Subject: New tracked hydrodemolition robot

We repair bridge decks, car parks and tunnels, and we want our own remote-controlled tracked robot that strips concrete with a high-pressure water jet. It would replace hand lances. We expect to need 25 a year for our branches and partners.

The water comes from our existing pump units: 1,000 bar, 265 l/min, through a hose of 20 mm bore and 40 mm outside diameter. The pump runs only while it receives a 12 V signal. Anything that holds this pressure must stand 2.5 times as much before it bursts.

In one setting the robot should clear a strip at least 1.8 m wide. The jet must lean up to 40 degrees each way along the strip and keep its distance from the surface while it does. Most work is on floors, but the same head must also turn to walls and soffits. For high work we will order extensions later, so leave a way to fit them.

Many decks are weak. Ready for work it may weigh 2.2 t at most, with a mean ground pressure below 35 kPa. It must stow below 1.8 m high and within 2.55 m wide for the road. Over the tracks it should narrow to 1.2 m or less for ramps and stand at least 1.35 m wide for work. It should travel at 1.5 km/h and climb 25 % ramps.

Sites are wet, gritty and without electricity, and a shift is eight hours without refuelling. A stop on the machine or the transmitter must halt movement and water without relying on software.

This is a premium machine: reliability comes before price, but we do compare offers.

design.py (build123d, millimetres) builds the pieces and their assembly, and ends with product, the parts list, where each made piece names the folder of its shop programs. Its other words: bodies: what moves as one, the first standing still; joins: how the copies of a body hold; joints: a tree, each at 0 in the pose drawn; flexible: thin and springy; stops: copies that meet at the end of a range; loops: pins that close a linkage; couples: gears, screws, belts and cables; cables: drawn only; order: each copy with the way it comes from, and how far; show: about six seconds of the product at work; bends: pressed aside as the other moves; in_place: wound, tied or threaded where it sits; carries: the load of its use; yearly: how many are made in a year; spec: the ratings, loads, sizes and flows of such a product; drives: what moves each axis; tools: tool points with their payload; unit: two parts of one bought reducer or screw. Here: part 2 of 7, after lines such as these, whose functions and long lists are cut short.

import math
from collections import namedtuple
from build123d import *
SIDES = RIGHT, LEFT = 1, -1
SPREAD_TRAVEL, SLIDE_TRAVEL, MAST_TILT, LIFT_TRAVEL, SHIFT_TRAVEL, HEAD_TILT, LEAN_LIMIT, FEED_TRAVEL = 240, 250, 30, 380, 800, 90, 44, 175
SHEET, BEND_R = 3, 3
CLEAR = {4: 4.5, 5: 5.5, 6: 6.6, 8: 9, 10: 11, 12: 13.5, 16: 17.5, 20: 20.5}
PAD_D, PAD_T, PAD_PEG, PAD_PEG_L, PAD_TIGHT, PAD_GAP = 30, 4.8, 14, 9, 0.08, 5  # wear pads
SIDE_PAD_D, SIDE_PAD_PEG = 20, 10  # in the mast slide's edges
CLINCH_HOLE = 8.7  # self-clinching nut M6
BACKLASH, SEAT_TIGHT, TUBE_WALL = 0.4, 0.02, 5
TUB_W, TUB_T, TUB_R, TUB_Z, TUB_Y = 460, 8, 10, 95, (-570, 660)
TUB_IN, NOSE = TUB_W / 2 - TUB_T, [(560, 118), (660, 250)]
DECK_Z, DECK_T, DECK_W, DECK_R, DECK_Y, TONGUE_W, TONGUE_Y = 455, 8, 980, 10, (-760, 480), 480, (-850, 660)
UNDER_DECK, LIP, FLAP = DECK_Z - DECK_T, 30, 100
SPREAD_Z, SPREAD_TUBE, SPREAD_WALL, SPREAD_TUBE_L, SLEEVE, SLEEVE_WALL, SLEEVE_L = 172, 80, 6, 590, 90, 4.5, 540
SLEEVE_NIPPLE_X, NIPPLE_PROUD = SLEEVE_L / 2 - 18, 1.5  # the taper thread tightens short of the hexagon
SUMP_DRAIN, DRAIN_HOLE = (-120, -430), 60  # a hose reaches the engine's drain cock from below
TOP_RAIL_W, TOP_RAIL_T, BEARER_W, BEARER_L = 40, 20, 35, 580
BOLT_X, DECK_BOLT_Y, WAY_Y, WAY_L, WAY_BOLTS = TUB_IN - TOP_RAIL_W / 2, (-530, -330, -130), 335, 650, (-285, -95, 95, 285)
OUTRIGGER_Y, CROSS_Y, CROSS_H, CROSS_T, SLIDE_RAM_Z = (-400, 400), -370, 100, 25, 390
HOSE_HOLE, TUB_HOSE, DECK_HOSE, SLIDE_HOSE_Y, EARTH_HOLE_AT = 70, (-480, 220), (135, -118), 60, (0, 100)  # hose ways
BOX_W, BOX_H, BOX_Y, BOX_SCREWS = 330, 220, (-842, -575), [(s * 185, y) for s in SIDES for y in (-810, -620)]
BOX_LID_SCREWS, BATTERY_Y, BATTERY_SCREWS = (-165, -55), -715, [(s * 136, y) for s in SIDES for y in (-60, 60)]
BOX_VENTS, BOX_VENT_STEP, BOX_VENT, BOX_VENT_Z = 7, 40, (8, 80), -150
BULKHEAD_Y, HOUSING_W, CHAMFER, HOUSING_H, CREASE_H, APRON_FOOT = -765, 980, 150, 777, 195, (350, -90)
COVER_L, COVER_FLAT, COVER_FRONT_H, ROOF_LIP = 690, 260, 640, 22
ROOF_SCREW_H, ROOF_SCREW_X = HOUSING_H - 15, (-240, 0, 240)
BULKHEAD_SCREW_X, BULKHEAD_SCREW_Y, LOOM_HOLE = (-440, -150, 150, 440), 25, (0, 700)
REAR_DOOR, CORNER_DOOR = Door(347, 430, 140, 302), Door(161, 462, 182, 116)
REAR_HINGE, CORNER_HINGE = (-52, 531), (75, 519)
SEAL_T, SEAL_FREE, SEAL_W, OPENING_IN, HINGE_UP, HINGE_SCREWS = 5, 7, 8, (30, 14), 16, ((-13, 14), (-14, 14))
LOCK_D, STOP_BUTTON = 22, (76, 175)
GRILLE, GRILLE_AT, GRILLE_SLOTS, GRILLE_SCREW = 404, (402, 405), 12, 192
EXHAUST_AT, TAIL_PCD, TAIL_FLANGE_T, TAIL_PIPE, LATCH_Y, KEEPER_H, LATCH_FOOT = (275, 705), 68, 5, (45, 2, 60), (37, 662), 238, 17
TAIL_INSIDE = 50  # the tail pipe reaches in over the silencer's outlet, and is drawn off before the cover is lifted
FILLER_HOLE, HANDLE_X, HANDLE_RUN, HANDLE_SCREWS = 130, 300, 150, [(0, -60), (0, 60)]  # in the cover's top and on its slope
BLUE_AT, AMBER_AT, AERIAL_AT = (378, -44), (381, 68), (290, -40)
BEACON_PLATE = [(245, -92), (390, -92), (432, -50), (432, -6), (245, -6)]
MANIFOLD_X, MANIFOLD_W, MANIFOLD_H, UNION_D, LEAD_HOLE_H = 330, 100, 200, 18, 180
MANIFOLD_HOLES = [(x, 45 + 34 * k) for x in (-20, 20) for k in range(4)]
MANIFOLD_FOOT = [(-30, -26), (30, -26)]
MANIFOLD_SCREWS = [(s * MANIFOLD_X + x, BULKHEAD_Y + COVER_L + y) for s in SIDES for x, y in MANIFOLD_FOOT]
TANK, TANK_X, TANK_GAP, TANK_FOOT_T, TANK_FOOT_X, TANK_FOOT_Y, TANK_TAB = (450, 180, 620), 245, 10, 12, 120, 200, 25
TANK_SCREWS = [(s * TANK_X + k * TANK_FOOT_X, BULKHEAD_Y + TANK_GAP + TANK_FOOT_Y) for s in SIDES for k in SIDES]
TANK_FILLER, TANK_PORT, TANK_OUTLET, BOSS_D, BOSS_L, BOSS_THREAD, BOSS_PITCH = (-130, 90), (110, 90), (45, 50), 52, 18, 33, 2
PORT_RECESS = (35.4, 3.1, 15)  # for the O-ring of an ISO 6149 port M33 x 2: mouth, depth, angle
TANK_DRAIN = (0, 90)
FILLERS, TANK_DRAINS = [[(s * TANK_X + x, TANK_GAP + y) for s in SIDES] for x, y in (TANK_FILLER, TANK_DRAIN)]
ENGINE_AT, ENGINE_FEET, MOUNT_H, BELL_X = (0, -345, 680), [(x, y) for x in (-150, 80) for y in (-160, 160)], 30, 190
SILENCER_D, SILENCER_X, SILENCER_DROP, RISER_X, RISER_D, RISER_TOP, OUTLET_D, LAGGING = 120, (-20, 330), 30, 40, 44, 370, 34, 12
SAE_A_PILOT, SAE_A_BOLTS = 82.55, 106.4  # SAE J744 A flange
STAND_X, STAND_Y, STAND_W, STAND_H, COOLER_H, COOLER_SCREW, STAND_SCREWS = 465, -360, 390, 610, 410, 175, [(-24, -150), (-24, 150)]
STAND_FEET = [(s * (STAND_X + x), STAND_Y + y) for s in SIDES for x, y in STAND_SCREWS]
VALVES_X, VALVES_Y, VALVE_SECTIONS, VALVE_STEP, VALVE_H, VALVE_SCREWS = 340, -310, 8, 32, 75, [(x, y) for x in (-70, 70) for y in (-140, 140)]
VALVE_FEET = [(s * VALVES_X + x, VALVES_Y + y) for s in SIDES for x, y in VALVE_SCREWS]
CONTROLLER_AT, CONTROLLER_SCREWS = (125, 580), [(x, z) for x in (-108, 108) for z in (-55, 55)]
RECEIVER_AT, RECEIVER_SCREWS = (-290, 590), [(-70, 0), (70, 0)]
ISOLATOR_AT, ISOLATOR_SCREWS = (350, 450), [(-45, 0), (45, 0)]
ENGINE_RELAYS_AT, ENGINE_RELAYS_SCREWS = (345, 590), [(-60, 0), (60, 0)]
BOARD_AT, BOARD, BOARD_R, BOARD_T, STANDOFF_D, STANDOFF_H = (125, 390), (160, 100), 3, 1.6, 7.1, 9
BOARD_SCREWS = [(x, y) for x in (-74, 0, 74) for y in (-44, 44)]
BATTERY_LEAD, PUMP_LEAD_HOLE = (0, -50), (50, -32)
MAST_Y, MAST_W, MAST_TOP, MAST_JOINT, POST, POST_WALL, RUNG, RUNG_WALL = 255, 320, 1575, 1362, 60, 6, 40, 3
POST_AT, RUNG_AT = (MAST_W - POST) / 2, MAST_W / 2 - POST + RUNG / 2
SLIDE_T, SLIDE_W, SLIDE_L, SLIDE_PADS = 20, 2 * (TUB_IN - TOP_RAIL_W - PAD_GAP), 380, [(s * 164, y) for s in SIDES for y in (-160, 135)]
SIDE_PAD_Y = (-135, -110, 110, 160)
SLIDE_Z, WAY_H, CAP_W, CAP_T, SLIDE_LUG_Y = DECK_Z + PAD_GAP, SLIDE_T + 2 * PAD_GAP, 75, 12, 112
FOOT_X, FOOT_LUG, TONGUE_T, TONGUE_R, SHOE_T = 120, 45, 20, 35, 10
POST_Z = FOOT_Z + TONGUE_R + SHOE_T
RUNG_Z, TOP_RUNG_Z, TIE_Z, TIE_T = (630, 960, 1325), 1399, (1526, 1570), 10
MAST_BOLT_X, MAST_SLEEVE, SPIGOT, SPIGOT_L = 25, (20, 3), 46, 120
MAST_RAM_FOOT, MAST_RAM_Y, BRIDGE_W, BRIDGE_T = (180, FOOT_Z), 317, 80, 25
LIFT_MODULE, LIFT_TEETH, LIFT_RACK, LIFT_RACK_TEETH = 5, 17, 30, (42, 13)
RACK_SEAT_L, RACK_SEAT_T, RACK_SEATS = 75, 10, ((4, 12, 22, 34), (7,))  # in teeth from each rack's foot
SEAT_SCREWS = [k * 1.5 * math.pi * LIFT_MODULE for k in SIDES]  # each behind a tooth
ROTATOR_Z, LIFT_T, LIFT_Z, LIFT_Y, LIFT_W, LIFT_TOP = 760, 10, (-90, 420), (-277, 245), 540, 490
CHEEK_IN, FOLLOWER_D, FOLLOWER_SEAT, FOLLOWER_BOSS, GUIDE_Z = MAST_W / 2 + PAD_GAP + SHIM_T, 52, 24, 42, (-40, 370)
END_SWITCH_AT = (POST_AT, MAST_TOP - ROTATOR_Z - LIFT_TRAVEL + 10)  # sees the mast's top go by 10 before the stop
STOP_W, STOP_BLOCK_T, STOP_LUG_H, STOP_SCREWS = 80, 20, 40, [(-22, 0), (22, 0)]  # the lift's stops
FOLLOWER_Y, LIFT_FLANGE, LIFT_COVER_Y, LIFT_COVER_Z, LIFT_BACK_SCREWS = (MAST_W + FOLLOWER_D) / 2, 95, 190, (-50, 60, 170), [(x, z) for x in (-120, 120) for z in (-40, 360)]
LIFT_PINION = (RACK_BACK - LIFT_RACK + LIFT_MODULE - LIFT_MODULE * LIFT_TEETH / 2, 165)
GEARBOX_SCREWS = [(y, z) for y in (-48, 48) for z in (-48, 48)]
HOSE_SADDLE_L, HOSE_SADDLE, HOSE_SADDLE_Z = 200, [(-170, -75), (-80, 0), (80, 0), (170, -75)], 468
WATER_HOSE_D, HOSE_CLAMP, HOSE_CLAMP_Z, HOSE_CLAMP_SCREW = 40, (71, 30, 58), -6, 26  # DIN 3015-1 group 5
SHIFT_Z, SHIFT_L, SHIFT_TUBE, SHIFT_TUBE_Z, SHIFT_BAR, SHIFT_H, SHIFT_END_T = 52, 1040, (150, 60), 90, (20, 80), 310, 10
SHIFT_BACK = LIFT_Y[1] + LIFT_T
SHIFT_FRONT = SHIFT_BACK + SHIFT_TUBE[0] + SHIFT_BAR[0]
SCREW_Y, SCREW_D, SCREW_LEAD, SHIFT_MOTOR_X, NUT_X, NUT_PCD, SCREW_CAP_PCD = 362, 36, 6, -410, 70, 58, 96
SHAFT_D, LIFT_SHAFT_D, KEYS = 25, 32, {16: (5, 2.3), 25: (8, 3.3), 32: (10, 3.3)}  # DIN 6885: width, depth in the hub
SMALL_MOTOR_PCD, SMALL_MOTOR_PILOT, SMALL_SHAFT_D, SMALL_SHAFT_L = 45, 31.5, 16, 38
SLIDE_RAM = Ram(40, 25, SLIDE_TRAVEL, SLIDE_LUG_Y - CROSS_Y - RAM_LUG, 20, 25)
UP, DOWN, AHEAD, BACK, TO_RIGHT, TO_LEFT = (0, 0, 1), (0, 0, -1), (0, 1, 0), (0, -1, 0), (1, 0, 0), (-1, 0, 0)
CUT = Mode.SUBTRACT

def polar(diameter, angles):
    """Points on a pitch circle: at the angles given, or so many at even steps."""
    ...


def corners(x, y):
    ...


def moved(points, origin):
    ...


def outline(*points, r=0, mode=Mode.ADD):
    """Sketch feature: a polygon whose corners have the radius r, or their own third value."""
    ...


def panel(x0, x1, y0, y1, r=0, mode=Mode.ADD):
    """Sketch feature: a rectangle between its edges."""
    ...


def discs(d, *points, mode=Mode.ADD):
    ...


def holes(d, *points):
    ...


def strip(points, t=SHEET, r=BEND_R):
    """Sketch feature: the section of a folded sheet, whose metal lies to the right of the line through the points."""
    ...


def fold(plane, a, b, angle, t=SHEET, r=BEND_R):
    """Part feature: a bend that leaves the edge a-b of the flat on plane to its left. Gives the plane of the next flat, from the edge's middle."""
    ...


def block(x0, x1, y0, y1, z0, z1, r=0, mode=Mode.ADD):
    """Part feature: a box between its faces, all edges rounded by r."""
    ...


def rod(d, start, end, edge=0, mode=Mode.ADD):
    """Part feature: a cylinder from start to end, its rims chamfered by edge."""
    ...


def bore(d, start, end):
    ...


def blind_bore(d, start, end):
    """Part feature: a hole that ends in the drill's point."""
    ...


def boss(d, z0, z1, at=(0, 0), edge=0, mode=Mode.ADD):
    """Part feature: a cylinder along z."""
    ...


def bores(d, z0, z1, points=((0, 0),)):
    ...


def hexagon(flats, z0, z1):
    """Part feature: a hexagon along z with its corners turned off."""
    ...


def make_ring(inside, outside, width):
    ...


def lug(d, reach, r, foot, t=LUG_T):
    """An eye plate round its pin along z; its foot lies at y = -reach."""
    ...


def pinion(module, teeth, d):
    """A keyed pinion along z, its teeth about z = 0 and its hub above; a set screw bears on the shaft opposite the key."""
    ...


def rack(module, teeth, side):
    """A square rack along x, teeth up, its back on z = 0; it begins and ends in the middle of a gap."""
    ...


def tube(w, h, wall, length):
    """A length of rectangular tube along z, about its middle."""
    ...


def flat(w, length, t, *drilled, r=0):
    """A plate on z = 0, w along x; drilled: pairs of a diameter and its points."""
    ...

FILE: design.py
def make_frame_sleeve():
    """Greased at its mouth, on the face that bears the machine."""
    with BuildPart() as sleeve:
        add(tube(SLEEVE, SLEEVE, SLEEVE_WALL, SLEEVE_L))
        bore(6, (0, 0, SLEEVE_NIPPLE_X), (0, SLEEVE, SLEEVE_NIPPLE_X))
    return sleeve.part


def make_frame_nose():
    with BuildPart() as nose:
        with BuildSketch(Plane.YZ):
            strip(moved([(TUB_Y[1], UNDER_DECK), *NOSE[::-1]], (-TUB_Y[1], -UNDER_DECK)), TUB_T, TUB_R)
        extrude(amount=TUB_IN, both=True)
    return nose.part


def make_frame_tail():
    return flat(2 * TUB_IN, UNDER_DECK - NOSE[0][1], TUB_T, (50, [EARTH_HOLE_AT]))


def make_frame_cross_plate():
    return flat(2 * TUB_IN, CROSS_H, CROSS_T)


def make_frame_top_rail():
    middle = sum(TUB_Y) / 2
    places = [*DECK_BOLT_Y, *[WAY_Y + y for y in WAY_BOLTS]]
    return flat(TOP_RAIL_W, TUB_Y[1] - TUB_Y[0] - 2 * TUB_T, TOP_RAIL_T, (12, [(0, y - middle) for y in places]))


def make_pad_bearer():
    """Backs the deck where the mast slide's pads run."""
    return flat(BEARER_W, BEARER_L, TOP_RAIL_T)


def make_outrigger():
    with BuildPart() as outrigger:
        with BuildSketch(Plane.XZ):
            outline((0, 0), (235, 0), (235, -16), (70, -72), (0, -72))
        extrude(amount=TUB_T / 2, both=True)
    return outrigger.part


def on_lip(side, y, run):
    """A place on the deck's sloping side lip, run down from its bend."""
    return Pos(side * DECK_W / 2, y, -DECK_T - DECK_R) * Rot(0, side * 45, 0) * Pos(side * run, 0, DECK_T + DECK_R)


def make_deck():
    """Its top is z = 0. The side lips and the four mudguards are folded down."""
    w, tongue, (rear, front) = DECK_W / 2, TONGUE_W / 2, DECK_Y
    under = Plane.XY.offset(-DECK_T)
    with BuildPart() as deck:
        with BuildSketch(under):
            half = [(tongue, TONGUE_Y[0], 10), (tongue, rear + 12), (tongue + 12, rear + 12), (tongue + 12, rear), (w - 10, rear), (w - 10, rear + 10), (w, rear + 10),
                    (w, front - 10), (w - 10, front - 10), (w - 10, front), (tongue + 12, front), (tongue + 12, front - 12), (tongue, front - 12), (tongue, TONGUE_Y[1], 10)]
            outline(*half, *[(-p[0], *p[1:]) for p in half[::-1]])
            panel(-30, 30, SLIDE_LUG_Y - 40, MAST_Y + SLIDE_HOSE_Y + SLIDE_TRAVEL + 35, r=8, mode=CUT)
            holes(HOSE_HOLE, *[(s * DECK_HOSE[0], DECK_HOSE[1]) for s in SIDES])
            holes(30, moved([BATTERY_LEAD], (0, BULKHEAD_Y))[0])
            holes(DRAIN_HOLE, SUMP_DRAIN, *moved(TANK_DRAINS, (0, BULKHEAD_Y)))
            holes(CLEAR[12], *[(s * BOLT_X, y) for s in SIDES for y in (*DECK_BOLT_Y, *[WAY_Y + y for y in WAY_BOLTS])])
            holes(CLEAR[6], *BOX_SCREWS[::2])
            holes(6, *BOX_SCREWS[1::2])
            holes(10, *moved(ENGINE_FEET, ENGINE_AT))
            holes(8, *deck_screws())
        extrude(amount=DECK_T)
        for side in SIDES:
            with BuildSketch(fold(under, *[(side * w, front - 10), (side * w, rear + 10)][::side], -45, DECK_T, DECK_R)):
                panel(-(front - rear) / 2 + 10, (front - rear) / 2 - 10, 0, LIP)
            extrude(amount=DECK_T)
            for y in LATCH_Y:
                with Locations(on_lip(side, BULKHEAD_Y + y, LATCH_FOOT)):
                    Cylinder(3, 3 * DECK_T, mode=CUT)
            for y, way, length in ((rear, -1, FLAP), (front, 1, 0.7 * FLAP)):
                inner, outer, hand = tongue + 12, w - 10, side * way
                with BuildSketch(fold(under, *[(side * inner, y), (side * outer, y)][::hand], -35, DECK_T, DECK_R)):
                    half = hand * (outer - inner) / 2
                    outline((-half, 0), (half, 0), (half + hand * 40, 45), (half + hand * 40, length, 10), (-half, length, 10))
                extrude(amount=DECK_T)
    return deck.part


def deck_screws():
    """The M8 holes of the deck: bulkhead, tanks, cooler stands, valve banks and manifold plates."""
    return [*[(x, BULKHEAD_Y + BULKHEAD_SCREW_Y) for x in BULKHEAD_SCREW_X], *TANK_SCREWS, *STAND_FEET, *VALVE_FEET, *MANIFOLD_SCREWS]


def make_battery_box():
    w = BOX_W / 2
    with BuildPart() as box:
        with BuildSketch(Plane.XZ.offset(BATTERY_Y - BOX_Y[1])):
            strip([(-w - 35, 0), (SHEET - w, 0), (SHEET - w, SHEET - BOX_H), (w - SHEET, SHEET - BOX_H), (w - SHEET, 0), (w + 35, 0)])
        extrude(amount=BOX_Y[1] - BOX_Y[0])
        bores(CLEAR[6], -SHEET, 0, moved(BOX_SCREWS, (0, -BATTERY_Y)))
        bores(CLINCH_HOLE, -BOX_H, SHEET - BOX_H, BATTERY_SCREWS)
        for z in BOX_LID_SCREWS:
            bore(CLINCH_HOLE, (-w, BOX_Y[0] - BATTERY_Y + 17, z), (w, BOX_Y[0] - BATTERY_Y + 17, z))
        bore(25, (-w, *PUMP_LEAD_HOLE), (0, *PUMP_LEAD_HOLE))
    return box.part


def make_battery_box_lid():
    w = BOX_W / 2 + SHEET
    with BuildPart() as lid:
        with BuildSketch(Plane.XY.offset(-BOX_H)):
            strip([(w, 28), (w, -2 * SHEET), (-w, -2 * SHEET), (-w, 28)])
        extrude(amount=BOX_H - 8)
        for z in BOX_LID_SCREWS:
            bore(CLEAR[6], (-w, 17, z), (w, 17, z))
        with BuildSketch(Plane.XZ):
            with Locations((0, BOX_VENT_Z)), GridLocations(BOX_VENT_STEP, 0, BOX_VENTS, 1):
                SlotOverall(BOX_VENT[1], BOX_VENT[0], rotation=90)
        extrude(amount=2 * SHEET, mode=CUT)
    return lid.part


def make_battery():
    with BuildPart() as battery:
        block(-121, 121, -87, 87, 0, 170, r=3)
        block(-148, 148, -75, 75, 0, 5)
        bores(CLEAR[6], 0, 5, BATTERY_SCREWS)
        for side in SIDES:
            boss(18, 170, 186, (side * 95, -60))
    return battery.part


# Housing; its origin lies on the deck, in the middle of the bulkhead's front
REAR_HALF = HOUSING_W / 2 - CHAMFER
WALL_H = HOUSING_H - SHEET - BEND_R
MITRE = math.tan(math.radians(22.5))


def rear_face(x, h):
    return Plane((x, -CHAMFER, h), x_dir=(1, 0, 0), z_dir=BACK)


def corner_face(side, run, h):
    """On the outside of a chamfered corner, run forward from its middle; x points to the rear."""
    along = Vector(side, 1, 0).normalized()
    return Plane(Vector(side * (REAR_HALF + CHAMFER / 2), -CHAMFER / 2, h) + along * run, x_dir=-along, z_dir=(side, -1, 0))


DOORS = [(REAR_DOOR, rear_face(*REAR_HINGE)), *[(CORNER_DOOR, corner_face(s, *CORNER_HINGE)) for s in SIDES]]
ROOF_SCREWS = [*[rear_face(x, ROOF_SCREW_H) for x in ROOF_SCREW_X], *[corner_face(s, 0, ROOF_SCREW_H) for s in SIDES]]


def facet_corners(side):
    """The inside corners of the triangle under a chamfer: at the crease, at the apron's foot, at the bulkhead."""
    knee = REAR_HALF - SHEET * MITRE
    return Vector(side * knee, SHEET - CHAMFER, CREASE_H), Vector(side * APRON_FOOT[0], APRON_FOOT[1], SHEET), Vector(side * (knee + CHAMFER - 2 * SHEET), -SHEET, SHEET)


def facet_plane(side):
    top, foot, end = facet_corners(side)
    normal = (end - foot).cross(top - foot).normalized()
    return Plane(foot + normal * (side * SHEET / 2), x_dir=end - foot, z_dir=normal)


def apron_plane():
    top, foot = [Vector(0, p.Y, p.Z) for p in facet_corners(RIGHT)[:2]]
    return Plane(foot, x_dir=(1, 0, 0), z_dir=Vector(1, 0, 0).cross(top - foot))


def opening(door, grow=0, mode=Mode.ADD):
    half = door.height / 2 - OPENING_IN[1] + grow
    panel(OPENING_IN[0] - grow, door.width - OPENING_IN[1] + grow, -half, half, r=6 + grow, mode=mode)


def hinge_holes(door, leaf):
    return [(HINGE_SCREWS[0][leaf], s * door.hinges + y) for s in SIDES for y in HINGE_SCREWS[1]]


def make_rear_wall():
    inside, setback = Plane((0, SHEET - CHAMFER, 0), x_dir=(1, 0, 0), z_dir=BACK), (SHEET + BEND_R) * MITRE
    half, length, middle = REAR_HALF - setback, CHAMFER * math.sqrt(2) - setback, (CREASE_H + WALL_H) / 2
    with BuildPart() as wall:
        with BuildSketch(inside):
            panel(-half, half, CREASE_H, WALL_H)
        extrude(amount=SHEET)
        for side in SIDES:
            toe = (CHAMFER - 2 * SHEET) * math.sqrt(2) - BEND_R * MITRE
            with BuildSketch(fold(inside, *[(side * half, WALL_H), (side * half, CREASE_H)][::side], -45)):
                outline(*[(side * (middle - h), run) for h, run in ((WALL_H, 0), (CREASE_H, 0), (SHEET, toe), (0, toe), (0, length), (WALL_H, length))])
            extrude(amount=SHEET)
        for door, plane in DOORS:
            with BuildSketch(plane):
                opening(door)
                discs(CLINCH_HOLE, *hinge_holes(door, 0))
            extrude(amount=-SHEET, mode=CUT)
        with Locations(*ROOF_SCREWS):
            Cylinder(CLINCH_HOLE / 2, 3 * SHEET, mode=CUT)
    return wall.part


def make_rear_apron():
    points = [apron_plane().to_local_coords(p) for side in SIDES for p in facet_corners(side)[:2][::side]]
    with BuildPart() as apron:
        with BuildSketch():
            outline(*[(p.X, p.Y) for p in points])
        extrude(amount=SHEET)
    return apron.part


def make_corner_facet():
    points = [facet_plane(RIGHT).to_local_coords(p) for p in facet_corners(RIGHT)]
    with BuildPart() as facet:
        with BuildSketch():
            outline(*[(p.X, p.Y) for p in points], r=1)
        extrude(amount=SHEET / 2, both=True)
    return facet.part


def make_cabinet_floor():
    # Welded to the apron and the facets; its other seams are closed with sealant
    with BuildPart() as floor:
        with BuildSketch():
            half = [(p.X, p.Y) for p in facet_corners(RIGHT)[1:]]
            outline(*half, *[(-x, y) for x, y in half[::-1]])
            holes(CLINCH_HOLE, *moved(BOX_SCREWS[::2], (0, -BULKHEAD_Y)))
            holes(30, BATTERY_LEAD)
        extrude(amount=SHEET)
    return floor.part


CABINET_SCREWS = [*moved(CONTROLLER_SCREWS, CONTROLLER_AT), *moved(RECEIVER_SCREWS, RECEIVER_AT), *moved(ISOLATOR_SCREWS, ISOLATOR_AT),
                  *moved(ENGINE_RELAYS_SCREWS, ENGINE_RELAYS_AT)]

TANK_TAB_SCREWS = [(s * TANK_X + k * TANK_FOOT_X, TANK_FOOT_T + TANK[2] + TANK_TAB) for s in SIDES for k in SIDES]


def make_bulkhead():
    half = facet_corners(RIGHT)[2].X
    with BuildPart() as bulkhead:
        with BuildSketch(Plane.YZ):
            strip([(0, WALL_H), (0, SHEET), (BULKHEAD_SCREW_Y + 15, SHEET)])
        extrude(amount=half, both=True)
        bores(CLEAR[8], 0, SHEET, [(x, BULKHEAD_SCREW_Y) for x in BULKHEAD_SCREW_X])
        with BuildSketch(Plane.XZ):
            discs(50, LOOM_HOLE)
            discs(CLINCH_HOLE, *TANK_TAB_SCREWS, *CABINET_SCREWS)
            discs(STANDOFF_D, *moved(BOARD_SCREWS, BOARD_AT))
        extrude(amount=SHEET, mode=CUT)
    return bulkhead.part


def make_roof():
    """Its lips lap over the walls and the bulkhead all round, on a bead of sealant."""
    under, knee = Plane.XY.offset(-SHEET), REAR_HALF - BEND_R * MITRE
    tip = knee + CHAMFER - 2 * BEND_R
    rim = [Vector(tip, -BEND_R), Vector(knee, BEND_R - CHAMFER), Vector(-knee, BEND_R - CHAMFER), Vector(-tip, -BEND_R)]
    with BuildPart() as roof:
        with BuildSketch(under):
            outline(*[(p.X, p.Y) for p in rim])
            holes(CLEAR[12], BLUE_AT, AERIAL_AT)
        extrude(amount=SHEET)
        for a, b, relief in zip(rim, rim[1:] + rim[:1], (1, 1, 1, 22)):
            inward, half = (b - a).normalized() * relief, (b - a).length / 2 - relief
            with BuildSketch(fold(under, a + inward, b - inward, -90)):
                panel(-half, half, 0, ROOF_LIP - SHEET - BEND_R)
            extrude(amount=SHEET)
        with Locations(*[Pos(0, 0, -HOUSING_H) * plane.location for plane in ROOF_SCREWS]):
            Cylinder(CLEAR[6] / 2, 3 * SHEET, mode=CUT)
    return roof.part


def make_beacon_plate():
    with BuildPart() as plate:
        with BuildSketch():
            outline(*BEACON_PLATE, r=6)
            holes(CLEAR[12], BLUE_AT, AERIAL_AT)
        extrude(amount=SHEET)
    return plate.part


def door_leaf(door, *extra):
    with BuildPart() as leaf:
        with BuildSketch(Plane.XY.offset(SEAL_T)):
            panel(2, door.width, -door.height / 2, door.height / 2, r=5)
            holes(CLINCH_HOLE, *hinge_holes(door, 1))
            holes(LOCK_D + 0.3, *[(door.lock, s * door.hinges) for s in SIDES], *extra)
        extrude(amount=SHEET)
    return leaf.part


def make_rear_door():
    return door_leaf(REAR_DOOR)


def make_right_corner_door():
    return door_leaf(CORNER_DOOR)


def make_left_corner_door():
    return door_leaf(CORNER_DOOR, STOP_BUTTON)


def door_seal(door):
    """Foam at its free thickness; the shut door presses it down."""
    with BuildPart() as seal:
        with BuildSketch():
            opening(door, SEAL_W)
            opening(door, mode=CUT)
        extrude(amount=SEAL_FREE)
    return seal.part


def make_rear_door_seal():
    return door_seal(REAR_DOOR)


def make_corner_door_seal():
    return door_seal(CORNER_DOOR)


def make_hinge_base():
    with BuildPart() as base:
        block(-20, -1, -25, 25, 0, 13, r=2)
        for side in SIDES:
            rod(14, (0, side * 8, HINGE_UP), (0, side * 25, HINGE_UP))
        block(-7.3, 8, -8, 8, 8, 30, mode=CUT)
        rod(6, (0, -9, HINGE_UP), (0, 9, HINGE_UP))
        bores(CLEAR[6], 0, 30, [(HINGE_SCREWS[0][0], y) for y in HINGE_SCREWS[1]])
    return base.part


def make_hinge_leaf():
    with BuildPart() as leaf:
        block(7.3, 22, -25, 25, SEAL_T + SHEET, SEAL_T + SHEET + 13, r=1)
        block(0, 10, -7.8, 7.8, HINGE_UP - 5, HINGE_UP + 5)
        rod(14, (0, -7.8, HINGE_UP), (0, 7.8, HINGE_UP))
        bore(6.1, (0, -9, HINGE_UP), (0, 9, HINGE_UP))
        bores(CLEAR[6], 0, 30, [(HINGE_SCREWS[0][1], y) for y in HINGE_SCREWS[1]])
    return leaf.part


def make_lock_body():
    """Quarter-turn lock; z = 0 is the door's outer face."""
    with BuildPart() as body:
        boss(28, 0, 5, edge=1)
        boss(LOCK_D, -SEAL_T - 2 * SHEET, 0)
        bores(10.1, -20, 5)
    return body.part


def make_lock_wing():
    with BuildPart() as wing:
        boss(18, 5.1, 14)
        block(-4, 4, -17, 17, 10, 28, r=3)
        boss(10, -SEAL_T - 2 * SHEET - 4, 5.1)
    return wing.part


def make_lock_cam():
    """Its edges are bent down into ramps, which draw the door in against its seal."""
    top = -SEAL_T - 2 * SHEET
    with BuildPart() as cam:
        with BuildSketch(Plane.YZ.offset(-10)):
            strip(moved([(-12, -4), (-3, 0), (3, 0), (12, -4)], (0, top)), r=1)
        extrude(amount=52)
        boss(16, top - 4, top)
        bores(10, top - 4, top)
    return cam.part


def make_stop_button():
    """22 mm emergency stop with a 40 mm head; z = 0 is the panel's face."""
    with BuildPart() as button:
        boss(29.5, 0, 11)
        boss(18, 11, 21)
        boss(40, 20, 39)
        fillet(button.edges().sort_by(Axis.Z)[-1], 9)
        boss(LOCK_D, -16, 0)
    return button.part


def make_stop_contacts():
    with BuildPart() as contacts:
        block(-15, 15, -20, 20, -47, -11, r=1)
        bores(LOCK_D, -16, -11)
    return contacts.part


COVER_BACK = SHEET + 1
COVER_LINE = [(COVER_BACK, HOUSING_H), (COVER_FLAT, HOUSING_H), (COVER_L, COVER_FRONT_H), (COVER_L, 0)]
TAIL_SCREWS = polar(TAIL_PCD, 3)


def along_edge(a, b, run, hand=1):
    """A place on the outside of a folded sheet, run from a toward b; y points that way and z outward."""
    way = (Vector(0, *b) - Vector(0, *a)).normalized()
    return Plane(Vector(0, *a) + way * run, x_dir=(hand, 0, 0), z_dir=Vector(hand, 0, 0).cross(way)).location


HANDLE_SEATS = [along_edge(*COVER_LINE[1:3], HANDLE_RUN) * Pos(s * HANDLE_X, 0, 0) for s in SIDES]


def make_engine_cover():
    """Of aluminium, so that it is lifted off by hand: 23 kg with its grilles."""
    with BuildPart() as cover:
        with BuildSketch(Plane.YZ):
            strip(COVER_LINE)
        extrude(amount=HOUSING_W / 2 - SHEET, both=True)
        for side in SIDES:
            block(side * MANIFOLD_X - MANIFOLD_W / 2 - 2, side * MANIFOLD_X + MANIFOLD_W / 2 + 2, COVER_L - SHEET, COVER_L, 0, MANIFOLD_H + 2, mode=CUT)
        bores(CLEAR[12], HOUSING_H - SHEET, HOUSING_H, [AMBER_AT])
        bores(FILLER_HOLE, HOUSING_H - SHEET, HOUSING_H, FILLERS)
        with BuildSketch(*[Plane(seat) for seat in HANDLE_SEATS]):
            discs(CLEAR[8], *HANDLE_SCREWS)
        extrude(amount=-SHEET, mode=CUT)
    return cover.part


def cover_side(exhaust):
    with BuildPart() as side:
        with BuildSketch(Plane.YZ):
            outline((COVER_BACK, 0), COVER_LINE[0], *[(*p, SHEET + BEND_R) for p in COVER_LINE[1:3]], COVER_LINE[3])
            with Locations(GRILLE_AT):
                RectangleRounded(GRILLE - 44, GRILLE - 44, 6, mode=CUT)
            holes(CLINCH_HOLE, *moved(corners(GRILLE_SCREW, GRILLE_SCREW), GRILLE_AT), *[(y, KEEPER_H) for y in LATCH_Y])
            if exhaust:
                holes(TAIL_PIPE[0] + 2, EXHAUST_AT)
                holes(CLINCH_HOLE, *moved(TAIL_SCREWS, EXHAUST_AT))
        extrude(amount=SHEET / 2, both=True)
    return side.part


def make_right_cover_side():
    return cover_side(True)


def make_left_cover_side():
    return cover_side(False)


def make_grille():
    with BuildPart() as grille:
        with BuildSketch():
            RectangleRounded(GRILLE, GRILLE, 5)
            with GridLocations((GRILLE - 44) / GRILLE_SLOTS, 0, GRILLE_SLOTS, 1):
                RectangleRounded(18, GRILLE - 48, 4, mode=CUT)
            holes(CLEAR[6], *corners(GRILLE_SCREW, GRILLE_SCREW))
        extrude(amount=SHEET)
    return grille.part


def make_tail_flange():
    return make_disc(TAIL_PCD + 18, TAIL_FLANGE_T, (TAIL_PIPE[0] + 0.4, [(0, 0)]), (CLEAR[6], TAIL_SCREWS))


def make_disc(d, t, *drilled):
    with BuildPart() as disc:
        with BuildSketch():
            Circle(d / 2)
            for size, points in drilled:
                holes(size, *points)
        extrude(amount=t)
    return disc.part


def make_tail_pipe():
    d, wall, length = TAIL_PIPE
    return make_ring(d - 2 * wall, d, TAIL_INSIDE + length)


def make_cover_latch():
    """Over-centre draw latch; its foot lies on the deck's lip, x points outward."""
    with BuildPart() as latch:
        with Locations(Pos(-DECK_W / 2, 0, 0) * on_lip(RIGHT, 0, LATCH_FOOT)):
            Box(24, 26, 8, align=(Align.CENTER, Align.CENTER, Align.MIN))
            Cylinder(CLEAR[6] / 2, 30, mode=CUT)
        block(14, 21, -11, 11, -6, 40)
        rod(9, (16, 0, 30), (16, 0, 120))
        block(8, 28, -13, 13, 105, KEEPER_H - 22, r=4)
        block(3.2, 12, -6, 6, KEEPER_H - 46, KEEPER_H - 36)
    return latch.part


def make_latch_keeper():
    with BuildPart() as keeper:
        block(0, 3, -13, 13, KEEPER_H - 58, KEEPER_H + 12)
        block(0, 7.8, -10, 10, KEEPER_H - 58, KEEPER_H - 46)
        bore(CLEAR[6], (0, 0, KEEPER_H), (3, 0, KEEPER_H))
    return keeper.part


def make_cover_handle():
    half = HANDLE_SCREWS[1][1]
    with BuildPart() as handle:
        with BuildSketch(Plane.YZ):
            outline((-half - 10, 0), (half + 10, 0), (half + 10, 42, 20), (-half - 10, 42, 20))
            outline((10 - half, 0), (half - 10, 0), (half - 10, 32, 10), (10 - half, 32, 10), mode=CUT)
        extrude(amount=11, both=True)
        bores(8, 0, 13, HANDLE_SCREWS)
    return handle.part


def make_filler_cover():
    """A blind grommet with a tab to pull it out by."""
    with BuildPart() as cover:
        add(make_grommet(FILLER_HOLE, SHEET))
        boss(FILLER_HOLE, SHEET, SHEET + 3)
        block(FILLER_HOLE / 2, FILLER_HOLE / 2 + 22, -12, 12, SHEET + 0.5, SHEET + 3, r=1)
    return cover.part


def make_beacon_base():
    with BuildPart() as base:
        boss(88, 0, 22, edge=2)
        boss(12, -22, 0)
    return base.part


def make_beacon_lens():
    with BuildPart() as lens:
        with BuildSketch(Plane.XZ):
            ribs = [p for z in range(28, 68, 9) for p in ((43, z), (45, z + 2), (45, z + 5), (43, z + 7))]
            outline((39, 22), (43, 22), *ribs, (43, 84, 10), (0, 84), (0, 80), (39, 80, 6))
        revolve(axis=Axis.Z)
    return lens.part


def make_aerial():
    with BuildPart() as aerial:
        boss(44, 0, 20, edge=2)
        boss(28, 20, 60, edge=3)
        boss(12, -22, 0)
    return aerial.part


def make_manifold_plate():
    with BuildPart() as plate:
        with BuildSketch(Plane.YZ):
            strip([(0, MANIFOLD_H), (0, 0), (-42, 0)])
        extrude(amount=MANIFOLD_W / 2, both=True)
        bores(CLEAR[8], 0, SHEET, MANIFOLD_FOOT)
        with BuildSketch(Plane.XZ):
            discs(UNION_D + 0.5, *MANIFOLD_HOLES)
            discs(25, (0, LEAD_HOLE_H))
        extrude(amount=SHEET, mode=CUT)
    return plate.part


def make_union():
    with BuildPart() as union:
        hexagon(24, 0, 8)
        boss(UNION_D, -24, 20, edge=1)
        bores(10, -24, 20)
    return union.part


# Engine room and cabinet
def make_tank_back():
    w, deep, h = TANK[0] / 2, TANK[1], TANK[2]
    with BuildPart() as back:
        with BuildSketch():
            strip([(w, deep), (w, 0), (-w, 0), (-w, deep)])
        extrude(amount=h)
        with BuildSketch(Plane.XZ):
            outline((-w + 60, h), (w - 60, h), (w - 60, h + TANK_TAB + 18, 8), (-w + 60, h + TANK_TAB + 18, 8))
            holes(CLEAR[6], *[(s * TANK_FOOT_X, h + TANK_TAB) for s in SIDES])
        extrude(amount=-SHEET)
    return back.part

def make_tank_front():
    w, deep, h = TANK[0] / 2 - SHEET, TANK[1], TANK[2]
    with BuildPart() as front:
        with BuildSketch(Plane.YZ):
            strip([(SHEET, h), (deep, h), (deep, 0), (SHEET, 0)])
        extrude(amount=w, both=True)
        with BuildSketch():
            for side in SIDES:
                outline(*[(side * (w - BEND_R), SHEET), (side * w, SHEET), (side * w, SHEET + BEND_R)][::side])
        extrude(amount=h, mode=CUT)
        bores(50.4, h - SHEET, h, [TANK_FILLER])
        bores(BOSS_D - 9.6, h - SHEET, h, [TANK_PORT])
        bores(BOSS_D - 9.6, 0, SHEET, [TANK_DRAIN])
        bore(BOSS_D - 9.6, (TANK_OUTLET[0], deep - SHEET, TANK_OUTLET[1]), (TANK_OUTLET[0], deep, TANK_OUTLET[1]))
    return front.part


def make_tank_foot():
    return flat(40, 175, TANK_FOOT_T, (CLEAR[8], [(0, 72)]), r=4)


def make_tank_spacer():
    return flat(2 * TANK_FOOT_X + 40, 30, TANK_GAP, (CLEAR[6], [(s * TANK_FOOT_X, 0) for s in SIDES]), r=3)


def port_recess(d):
    """Diameters and heights of a boss's O-ring recess, down to where its 45 degree floor meets the diameter d."""
    mouth, deep, angle = PORT_RECESS
    throat = mouth - 2 * deep * math.tan(math.radians(angle))
    return [(mouth, BOSS_L), (throat, BOSS_L - deep), (d, BOSS_L - deep - (throat - d) / 2)]


def make_tank_boss():
    with BuildPart() as part:
        boss(BOSS_D, 0, BOSS_L)
        boss(BOSS_D - 10, -SHEET, 0)
        bores(BOSS_THREAD, -SHEET, BOSS_L)
        with BuildSketch(Plane.XZ):
            outline((0, BOSS_L), *[(d / 2, z) for d, z in port_recess(BOSS_THREAD - 1)], (0, BOSS_L - 2 * PORT_RECESS[1]))
        revolve(axis=Axis.Z, mode=CUT)
    return part.part


def make_filler_neck():
    with BuildPart() as neck:
        boss(50, -SHEET, 35)
        boss(60, 0, 3)
        boss(72, 35, 55, edge=4)
        bores(44, -SHEET, 50)
    return neck.part


def tank_fitting(d, length, elbow=0, dip=0):
    """A unit on an M33 x 2 port stud (ISO 6149); the O-ring under its hexagon is left out."""
    with BuildPart() as fitting:
        boss(BOSS_THREAD, -16, 0)
        hexagon(41, 0, 12)
        boss(d, 12, length, edge=3)
        if elbow:
            rod(32, (0, 0, length - 22), (0, elbow, length - 22))
            bore(22, (0, 0, length - 22), (0, elbow, length - 22))
        if dip:
            boss(28, -dip, -16)
        bores(24, -max(dip, 16), length - 6)
    return fitting.part


def make_drain_plug():
    with BuildPart() as plug:
        boss(BOSS_THREAD, -16, 0)
        hexagon(41, 0, 12)
    return plug.part


def make_mount_plate(stud):
    with BuildPart() as plate:
        boss(50, 0, 2.5)
        if stud:
            boss(10, -28, 0)
        else:
            boss(16, -8, 0)
            bores(10, -7, 2.5)
    return plate.part


def make_mount_rubber():
    with BuildPart() as rubber:
        boss(50, 2.5, MOUNT_H - 2.5)
        bores(16, MOUNT_H - 10.5, MOUNT_H)
    return rubber.part


OUTLET_Y, OUTLET_Z = BULKHEAD_Y + EXHAUST_AT[0] - ENGINE_AT[1], DECK_Z + EXHAUST_AT[1] - ENGINE_AT[2]


def make_engine():
    """Three-cylinder diesel across the machine, about the middle of its crankshaft."""
    sole = DECK_Z + MOUNT_H - ENGINE_AT[2]
    with BuildPart() as engine:
        block(-215, 110, -105, 105, -120, 60, r=14)
        block(-205, 105, -82, 82, 40, 175, r=10)
        block(-190, 95, -85, 85, -188, -100, r=18)
        block(-205, 105, -92, 92, 175, 255, r=8)
        block(-190, 90, -58, 58, 240, 318, r=22)
        boss(45, 318, 335, (-130, 0), edge=3)
        block(-245, -205, -95, 110, -80, 130, r=16)
        rod(120, (-272, 0, 0), (-240, 0, 0), edge=4)
        rod(90, (-272, -15, 185), (-200, -15, 185), edge=4)
        rod(310, (105, 0, 0), (BELL_X - 20, 0, 0), edge=10)
        rod(190, (BELL_X - 25, 0, 0), (BELL_X, 0, 0), edge=6)
        rod(76, (-60, 100, -40), (-60, 185, -40), edge=8)
        block(-150, -30, 75, 135, 60, 150, r=8)
        for x in (-150, -50, 50):
            rod(20, (x, 72, 240), (x, 80, 300))
            rod(40, (x, -90, 215), (x, -130, 215))
        rod(56, (-175, -135, 215), (90, -135, 215), edge=8)
        rod(RISER_D, (RISER_X, OUTLET_Y, 215), (RISER_X, OUTLET_Y, RISER_TOP))
        boss(26, -190, -160, (SUMP_DRAIN[0], SUMP_DRAIN[1] - ENGINE_AT[1]), edge=2)
        for x, y in ENGINE_FEET:
            block(x - 25, x + 25, math.copysign(95, y), y + math.copysign(25, y), sole, sole + 12)
            block(x - 25, x + 25, math.copysign(95, y), math.copysign(115, y), sole, -90)
        bores(CLEAR[10], sole, sole + 12, ENGINE_FEET)
        bore(SAE_A_PILOT + 0.05, (BELL_X - 8, 0, 0), (BELL_X, 0, 0))
        for y, z in polar(SAE_A_BOLTS, 2):
            bore(10, (BELL_X - 20, y, z), (BELL_X, y, z))
    return engine.part


def make_engine_fan():
    """Stands fixed; the engine's belt, which turns it, is left out."""
    with BuildPart() as fan:
        boss(90, 0, 55, edge=3)
        for k in range(7):
            with Locations(Rot(0, 0, 360 * k / 7) * Pos(92, 0, 38) * Rot(28, 0, 0)):
                Box(116, 62, 3)
    return fan.part


def silencer_body(grow, outlet_end, mode=Mode.ADD):
    """Part feature: the can, its inlet and its outlet, all larger by grow."""
    z = OUTLET_Z - SILENCER_DROP
    rod(SILENCER_D + 2 * grow, (SILENCER_X[0] - grow, OUTLET_Y, z), (SILENCER_X[1] + grow, OUTLET_Y, z), edge=8, mode=mode)
    rod(RISER_D + 2 * grow, (RISER_X, OUTLET_Y, RISER_TOP), (RISER_X, OUTLET_Y, z), mode=mode)
    rod(OUTLET_D + 2 * grow, (SILENCER_X[1] - 10, OUTLET_Y, OUTLET_Z), (outlet_end, OUTLET_Y, OUTLET_Z), mode=mode)


def make_silencer():
    with BuildPart() as silencer:
        silencer_body(0, HOUSING_W / 2 - 8)
        bore(OUTLET_D - 4, (SILENCER_X[1] - 10, OUTLET_Y, OUTLET_Z), (HOUSING_W / 2, OUTLET_Y, OUTLET_Z))
    return silencer.part


def make_silencer_jacket():
    with BuildPart() as jacket:
        silencer_body(LAGGING, HOUSING_W / 2 - TAIL_INSIDE - 8)
        silencer_body(0, HOUSING_W / 2, CUT)
    return jacket.part


def make_air_cleaner():
    with BuildPart() as cleaner:
        rod(125, (-170, 20, 405), (110, 20, 405), edge=10)
        block(-60, 20, -20, 30, 318, 360)
        rod(45, (110, 20, 405), (160, 20, 405))
    return cleaner.part


def make_starter():
    with BuildPart() as starter:
        rod(76, (-105, -150, -20), (50, -150, -20), edge=5)
        rod(44, (-50, -150, 34), (44, -150, 34), edge=4)
        block(0, 40, -140, -105, -48, 8)
    return starter.part


def make_alternator():
    with BuildPart() as alternator:
        rod(112, (-250, 172, 135), (-172, 172, 135), edge=10)
        rod(60, (-272, 172, 135), (-250, 172, 135), edge=3)
        block(-228, -220, 110, 150, 90, 112)
    return alternator.part


def make_pump():
    """Load-sensing piston pump, 18 cm3, on an SAE A flange at z = 0."""
    with BuildPart() as pump:
        with BuildSketch():
            outline((-72, 0, 12), (0, -58, 44), (72, 0, 12), (0, 58, 44))
            discs(26, *polar(SAE_A_BOLTS, 2))
            holes(CLEAR[10], *polar(SAE_A_BOLTS, 2))
        extrude(amount=14)
        boss(SAE_A_PILOT, -6, 0)
        block(-40, 40, -56, 56, 14, 140, r=14)
        block(-20, 20, 50, 88, 70, 130, r=3)
        rod(28, (0, 0, 110), (52, 0, 110), edge=2)
        rod(42, (0, 0, 110), (-52, 0, 110), edge=2)
    return pump.part


def make_cooler_stand():
    with BuildPart() as stand:
        with BuildSketch(Plane.XZ):
            strip([(0, STAND_H), (0, 0), (-40, 0)])
        extrude(amount=STAND_W / 2, both=True)
        bores(CLEAR[8], 0, SHEET, STAND_SCREWS)
        with BuildSketch(Plane.YZ):
            with Locations((0, COOLER_H)):
                RectangleRounded(2 * COOLER_SCREW - 30, 2 * COOLER_SCREW - 30, 15)
            discs(CLEAR[8], *moved(corners(COOLER_SCREW, COOLER_SCREW), (0, COOLER_H)))
        extrude(amount=-SHEET, mode=CUT)
    return stand.part


def make_cooler(electric):
    """A finned core between two tanks, with a fan ring behind; its mounting face is z = 0."""
    with BuildPart() as cooler:
        with BuildSketch():
            RectangleRounded(380, 380, 8)
            with GridLocations(20, 0, 15, 1):
                Rectangle(8, 290, mode=CUT)
        extrude(amount=-60)
        boss(330, -140 + 35 * electric, -60)
        bores(320, -140, -60)
        if electric:
            boss(100, -105, -60, edge=4)
        bores(8, -14, 0, corners(COOLER_SCREW, COOLER_SCREW))
    return cooler.part


def make_valve_bank():
    """Sectional valves in a row along y on a base plate at z = 0, a solenoid at each end of each spool."""
    x, y = max(VALVE_SCREWS)
    with BuildPart() as bank:
        with BuildSketch():
            RectangleRounded(2 * x + 24, 2 * y + 24, 6)
            holes(CLEAR[8], *VALVE_SCREWS)
        extrude(amount=8)
        for k in range(VALVE_SECTIONS):
            at = (k + 0.5 - VALVE_SECTIONS / 2) * VALVE_STEP
            block(-45, 45, at - VALVE_STEP / 2 + 0.5, at + VALVE_STEP / 2 - 0.5, 7, VALVE_H, r=1)
            rod(VALVE_STEP - 4, (-x - 10, at, 40), (x + 10, at, 40), edge=2)
            for side in SIDES:
                boss(20, VALVE_H, VALVE_H + 12, (side * 22, at))
    return bank.part


def electrics_box(w, h, deep, screws, plugs):
    """A sealed case on a foot plate at z = 0, its sockets along the lower edge."""
    with BuildPart() as box:
        with BuildSketch():
            RectangleRounded(w + 44, h, 6)
            holes(CLEAR[6], *screws)
        extrude(amount=9)
        block(-w / 2, w / 2, -h / 2, h / 2, 2, deep, r=2)
        for k in range(plugs):
            x = w * ((k + 0.5) / plugs - 0.5)
            rod(22, (x, -h / 2 - 16, 25), (x, -h / 2 + 2, 25), edge=1)
    return box.part


def make_relay_board():
    return flat(*BOARD, BOARD_T, (4.3, BOARD_SCREWS), r=BOARD_R)


def make_grommet(hole, wall):
    with BuildPart() as grommet:
        boss(hole + 7, -3, wall + 3, edge=1)
        with BuildSketch():
            Circle(hole)
            Circle(hole / 2, mode=CUT)
        extrude(amount=wall, mode=CUT)
        bores(hole - 6, -3, wall + 3)
    return grommet.part


# Mast slide and mast
def make_slide_way():
    return flat(TOP_RAIL_W, WAY_L, WAY_H, (CLEAR[12], [(0, y) for y in WAY_BOLTS]))


def make_slide_cap():
    return flat(CAP_W, WAY_L, CAP_T, (CLEAR[12], [((CAP_W - TOP_RAIL_W) / 2, y) for y in WAY_BOLTS]), r=4)


def make_mast_slide():
    with BuildPart() as slide:
        add(flat(SLIDE_W, SLIDE_L, SLIDE_T, (PAD_PEG, SLIDE_PADS), (HOSE_HOLE, [(0, SLIDE_HOSE_Y)]), r=10))
        for side in SIDES:
            for y in SIDE_PAD_Y:
                blind_bore(SIDE_PAD_PEG, (side * SLIDE_W / 2, y, SLIDE_T / 2), (side * (SLIDE_W / 2 - PAD_PEG_L - 3), y, SLIDE_T / 2))
    return slide.part


def make_slide_lug():
    return lug(SLIDE_RAM.pin, SLIDE_Z - SLIDE_RAM_Z, 24, 70)


def make_mast_rest():
    return flat(TONGUE_T, 50, FOOT_LUG - TONGUE_R, r=2)


def make_mast_tongue():
    """Bored for a wrapped bush 25 x 28."""
    return lug(28, TONGUE_R, TONGUE_R, 62, TONGUE_T)


def make_mast_shoe():
    return flat(POST + 10, POST + 10, SHOE_T, (12, [(12, 0)]), r=6)


def make_mast_post():
    return tube(POST, POST, POST_WALL, MAST_JOINT - POST_Z)


def make_mast_top_post():
    return tube(POST, POST, POST_WALL, MAST_TOP - MAST_JOINT)


def make_mast_spigot():
    return tube(SPIGOT, SPIGOT, RUNG_WALL, SPIGOT_L)  # plug welded through the post's wall, whose filled holes are left out


def rung(d, places):
    with BuildPart() as part:
        add(tube(RUNG, RUNG, RUNG_WALL, MAST_W - 2 * POST))
        for z in places:
            bore(d, (-RUNG, 0, z), (RUNG, 0, z))
    return part.part


def make_mast_rung():
    """The holes vent the tube while it is welded in."""
    return rung(10, (-80, 80))


def make_mast_joint_rung():
    return rung(MAST_SLEEVE[0] + 0.25, (-MAST_BOLT_X, MAST_BOLT_X))


def make_mast_sleeve():
    """Stands through a joint rung up to the joint, so that the bolt clamps solid steel."""
    d, wall = MAST_SLEEVE
    return make_ring(d - 2 * wall, d, MAST_JOINT - RUNG_Z[2] + RUNG / 2)


def make_mast_tie():
    return flat(MAST_W - 2 * POST, RUNG, TIE_T)


def make_stop_tie():
    return flat(MAST_W - 2 * POST, RUNG, TIE_T, (10, STOP_SCREWS))


def stop_block(reach, *screws):
    """Lies on a rung or tie, about the middle of which it is drawn, and reaches out to that far from the mast's axis."""
    with BuildPart() as part:
        with BuildSketch():
            panel(-STOP_W / 2, STOP_W / 2, -RUNG / 2, reach - RUNG_AT, r=4)
            for screw in screws:
                holes(CLEAR[10], screw)
        extrude(amount=STOP_BLOCK_T)
    return part.part


def make_lift_stop():
    """Catches the carriage's lug while all rollers are on the posts; it is moved up to the last section when the mast is lengthened."""
    return stop_block(MAST_W / 2, *STOP_SCREWS)


def make_lift_rest():
    """The carriage's cheek comes down on it."""
    return stop_block(CHEEK_IN + LIFT_T)


def make_mast_bridge():
    return flat(2 * RUNG_AT + RUNG - 12, BRIDGE_W, BRIDGE_T)


def seats_along(section):
    """Where the seats lie, from the middle of the base mast's rack (0) or the top section's (1)."""
    return [(gap - LIFT_RACK_TEETH[section] / 2) * math.pi * LIFT_MODULE for gap in RACK_SEATS[section]]


def make_rack_seat():
    """Welded to the post behind the rack, which is screwed to it and can be changed."""
    return flat(LIFT_RACK, RACK_SEAT_L, RACK_SEAT_T, (CLEAR[8], [(0, y) for y in SEAT_SCREWS]))


def lift_rack(section):
    with BuildPart() as part:
        add(rack(LIFT_MODULE, LIFT_RACK_TEETH[section], LIFT_RACK))
        for x in [seat + screw for seat in seats_along(section) for screw in SEAT_SCREWS]:
            bore(8, (x, 0, 0), (x, 0, 11))
            blind_bore(6.8, (x, 0, 0), (x, 0, 15.5))
    return part.part


def make_mast_rack():
    return lift_rack(0)


def make_mast_top_rack():
    return lift_rack(1)


# Lift carriage; its origin lies amid the mast, level with the rotator's axis
LIFT_PADS = [(s * POST_AT, z) for s in SIDES for z in GUIDE_Z]
FOLLOWERS = [(s * FOLLOWER_Y, z) for s in SIDES for z in GUIDE_Z]


def lift_cheek(side):
    with BuildPart() as cheek:
        with BuildSketch(Plane.YZ):
            panel(*LIFT_Y, *LIFT_Z)
            if side == LEFT:
                panel(END_SWITCH_AT[0] - 22, END_SWITCH_AT[0] + 22, LIFT_Z[1] - 20, END_SWITCH_AT[1] + 20, r=10)
            holes(FOLLOWER_SEAT, *FOLLOWERS)
            holes(PAD_PEG, *LIFT_PADS)
            if side == LEFT:
                holes(70.3, LIFT_PINION)
                holes(12.5, END_SWITCH_AT)
                holes(10, *moved(GEARBOX_SCREWS, LIFT_PINION))
            panel(-100, 100, LIFT_Z[0] + 140, LIFT_Z[1] - 140, r=25, mode=CUT)
        extrude(amount=LIFT_T / 2, both=True)
    return cheek.part


def make_right_lift_cheek():
    return lift_cheek(RIGHT)


def make_left_lift_cheek():
    return lift_cheek(LEFT)


def make_stop_lug():
    return flat(STOP_W, STOP_LUG_H, STOP_BLOCK_T)


def make_lift_front():
    w = LIFT_W / 2 - SHEET
    with BuildPart() as front:
        with BuildSketch(Plane.XY.offset(LIFT_Z[0])):
            strip([(-w, SHIFT_BACK - LIFT_FLANGE), (-w, SHIFT_BACK), (w, SHIFT_BACK), (w, SHIFT_BACK - LIFT_FLANGE)], LIFT_T, 12)
        extrude(amount=LIFT_Z[1] - LIFT_Z[0])
        for z in LIFT_COVER_Z:
            bore(8, (-w, LIFT_COVER_Y, z), (w, LIFT_COVER_Y, z))
        for side in SIDES:
            block(side * (CHEEK_IN + 2 * LIFT_T), side * w, LIFT_COVER_Y + 18, SHIFT_BACK, SHIFT_Z - 28, SHIFT_Z + 28, mode=CUT)  # for the hoses
    return front.part


def make_lift_back():
    with BuildPart() as back:
        with BuildSketch(Plane.XZ):
            panel(-CHEEK_IN - LIFT_T, CHEEK_IN + LIFT_T, *LIFT_Z)
            panel(-125, 125, LIFT_Z[0] + 100, LIFT_Z[1] - 100, r=30, mode=CUT)
            holes(8, *LIFT_BACK_SCREWS)
        extrude(amount=LIFT_T)
    return back.part


LIFT_COVER_BACK, LIFT_COVER_FRONT = LIFT_Y[0] - LIFT_T - SHEET, LIFT_Y[1] - 6
LIFT_COVER_LINE = [(LIFT_COVER_BACK, LIFT_Z[0]), (LIFT_COVER_BACK, LIFT_TOP), (LIFT_COVER_FRONT, LIFT_TOP), (LIFT_COVER_FRONT, LIFT_Z[1] + 2)]


def make_lift_cover():
    """Back, top and front lip in one; the mast passes through the top."""
    with BuildPart() as cover:
        with BuildSketch(Plane.YZ):
            strip(LIFT_COVER_LINE)
        extrude(amount=LIFT_W / 2 - SHEET, both=True)
        with BuildSketch(Plane.XY.offset(LIFT_TOP)):
            panel(-MAST_W / 2 - 8, MAST_W / 2 + 8, -MAST_W / 2 - 18, MAST_W / 2 + 8, r=10)
        extrude(amount=-SHEET, mode=CUT)
        for x, z in LIFT_BACK_SCREWS:
            bore(CLEAR[8], (x, LIFT_COVER_BACK, z), (x, LIFT_COVER_BACK + SHEET, z))
    return cover.part


def make_lift_cover_side():
    with BuildPart() as side:
        with BuildSketch(Plane.YZ):
            outline(LIFT_COVER_LINE[0], *[(*p, SHEET + BEND_R) for p in LIFT_COVER_LINE[1:3]], (LIFT_COVER_FRONT, LIFT_Z[0]))
            holes(CLEAR[8], *[(LIFT_COVER_Y, z) for z in LIFT_COVER_Z])
        extrude(amount=SHEET / 2, both=True)
    return side.part


def make_hose_saddle():
    with BuildPart() as saddle:
        with BuildSketch(Plane.YZ):
            strip(HOSE_SADDLE, r=20)
        extrude(amount=HOSE_SADDLE_L / 2, both=True)
    return saddle.part


def make_hose_saddle_end():
    with BuildPart() as end:
        with BuildSketch(Plane.YZ):
            outline((-178, -95, 12), (178, -95, 12), (150, 10, 70), (60, 66, 90), (-60, 66, 90), (-150, 10, 70))
            holes(CLEAR[6], *[(0, HOSE_CLAMP_Z + k * HOSE_CLAMP_SCREW) for k in SIDES])
        extrude(amount=SHEET / 2, both=True)
    return end.part


def make_hose_clamp():
    """Takes the drag of the trailing hose off the swivel; its two halves are drawn as one."""
    length, w, h = HOSE_CLAMP
    with BuildPart() as clamp:
        block(-length / 2, length / 2, -w / 2, w / 2, 0, h, r=2)
        bore(WATER_HOSE_D, (0, -w, h / 2), (0, w, h / 2))
        bores(CLEAR[6], 0, h, [(k * HOSE_CLAMP_SCREW, 0) for k in SIDES])
    return clamp.part


def make_follower_boss():
    return make_ring(FOLLOWER_SEAT, FOLLOWER_BOSS, LIFT_T)


def make_end_switch():
    """Inductive switch M12 x 1, its face at z = 0."""
    with BuildPart() as switch:
        boss(12, 0, 36)
        boss(9, 36, 42, edge=1)
    return switch.part


def make_follower_stud():
    """Cam follower KRE 52; z = 0 is the face that it is bolted to. Its collar, 1 off centre to set the roller on the post, is drawn concentric."""
    with BuildPart() as stud:
        boss(20, -40.5, 0)
        boss(FOLLOWER_SEAT - 0.02, -18, 0)
        boss(30, 0, 26)
        boss(36, 26, 28)
    return stud.part


def make_lift_gearbox():
    """Worm gearbox with brake and orbital motor; flange at z = 0, output downward, worm along x."""
    with BuildPart() as gearbox:
        with BuildSketch():
            RectangleRounded(124, 124, 12)
            holes(CLEAR[10], *GEARBOX_SCREWS)
        extrude(amount=10)
        boss(116, 10, 84, edge=6)
        boss(70, -58, 0, edge=2)
        block(-36, 36, 20, 100, 10, 78)
        rod(76, (-64, 96, 46), (70, 96, 46), edge=4)
        rod(84, (70, 96, 46), (125, 96, 46), edge=2)
        rod(76, (125, 96, 46), (270, 96, 46), edge=4)
        bores(LIFT_SHAFT_D + 0.1, -58, 40)
    return gearbox.part


def make_lift_pinion():
    return pinion(LIFT_MODULE, LIFT_TEETH, LIFT_SHAFT_D)


# Side shift
def make_shift_tube():
    return tube(*SHIFT_TUBE, TUBE_WALL, SHIFT_L)


def make_shift_bar():
    return flat(SHIFT_BAR[1], SHIFT_L, SHIFT_BAR[0])


def make_shift_end():
    with BuildPart() as end:
        with BuildSketch(Plane.YZ):
            panel(SHIFT_BACK - SCREW_Y, SHIFT_FRONT - SCREW_Y, -SHIFT_H / 2 - 5, SHIFT_H / 2 + 5, r=8)
            holes(76, (0, 0))
            holes(8, *polar(SCREW_CAP_PCD, range(45, 360, 90)))
        extrude(amount=SHIFT_END_T / 2, both=True)
    return end.part


def make_shift_motor_plate():
    with BuildPart() as plate:
        with BuildSketch():
            panel(SHIFT_BACK - SCREW_Y, SHIFT_BACK + SHIFT_TUBE[0] - SCREW_Y, SHIFT_TUBE[1] / 2 - SHIFT_TUBE_Z, SHIFT_TUBE_Z - SHIFT_TUBE[1] / 2)
            holes(SMALL_MOTOR_PILOT + 0.3, (0, 0))
            holes(CLEAR[6], *polar(SMALL_MOTOR_PCD, 3))
            holes(50, (-70, 0))
        extrude(amount=-LIFT_T)
    return plate.part
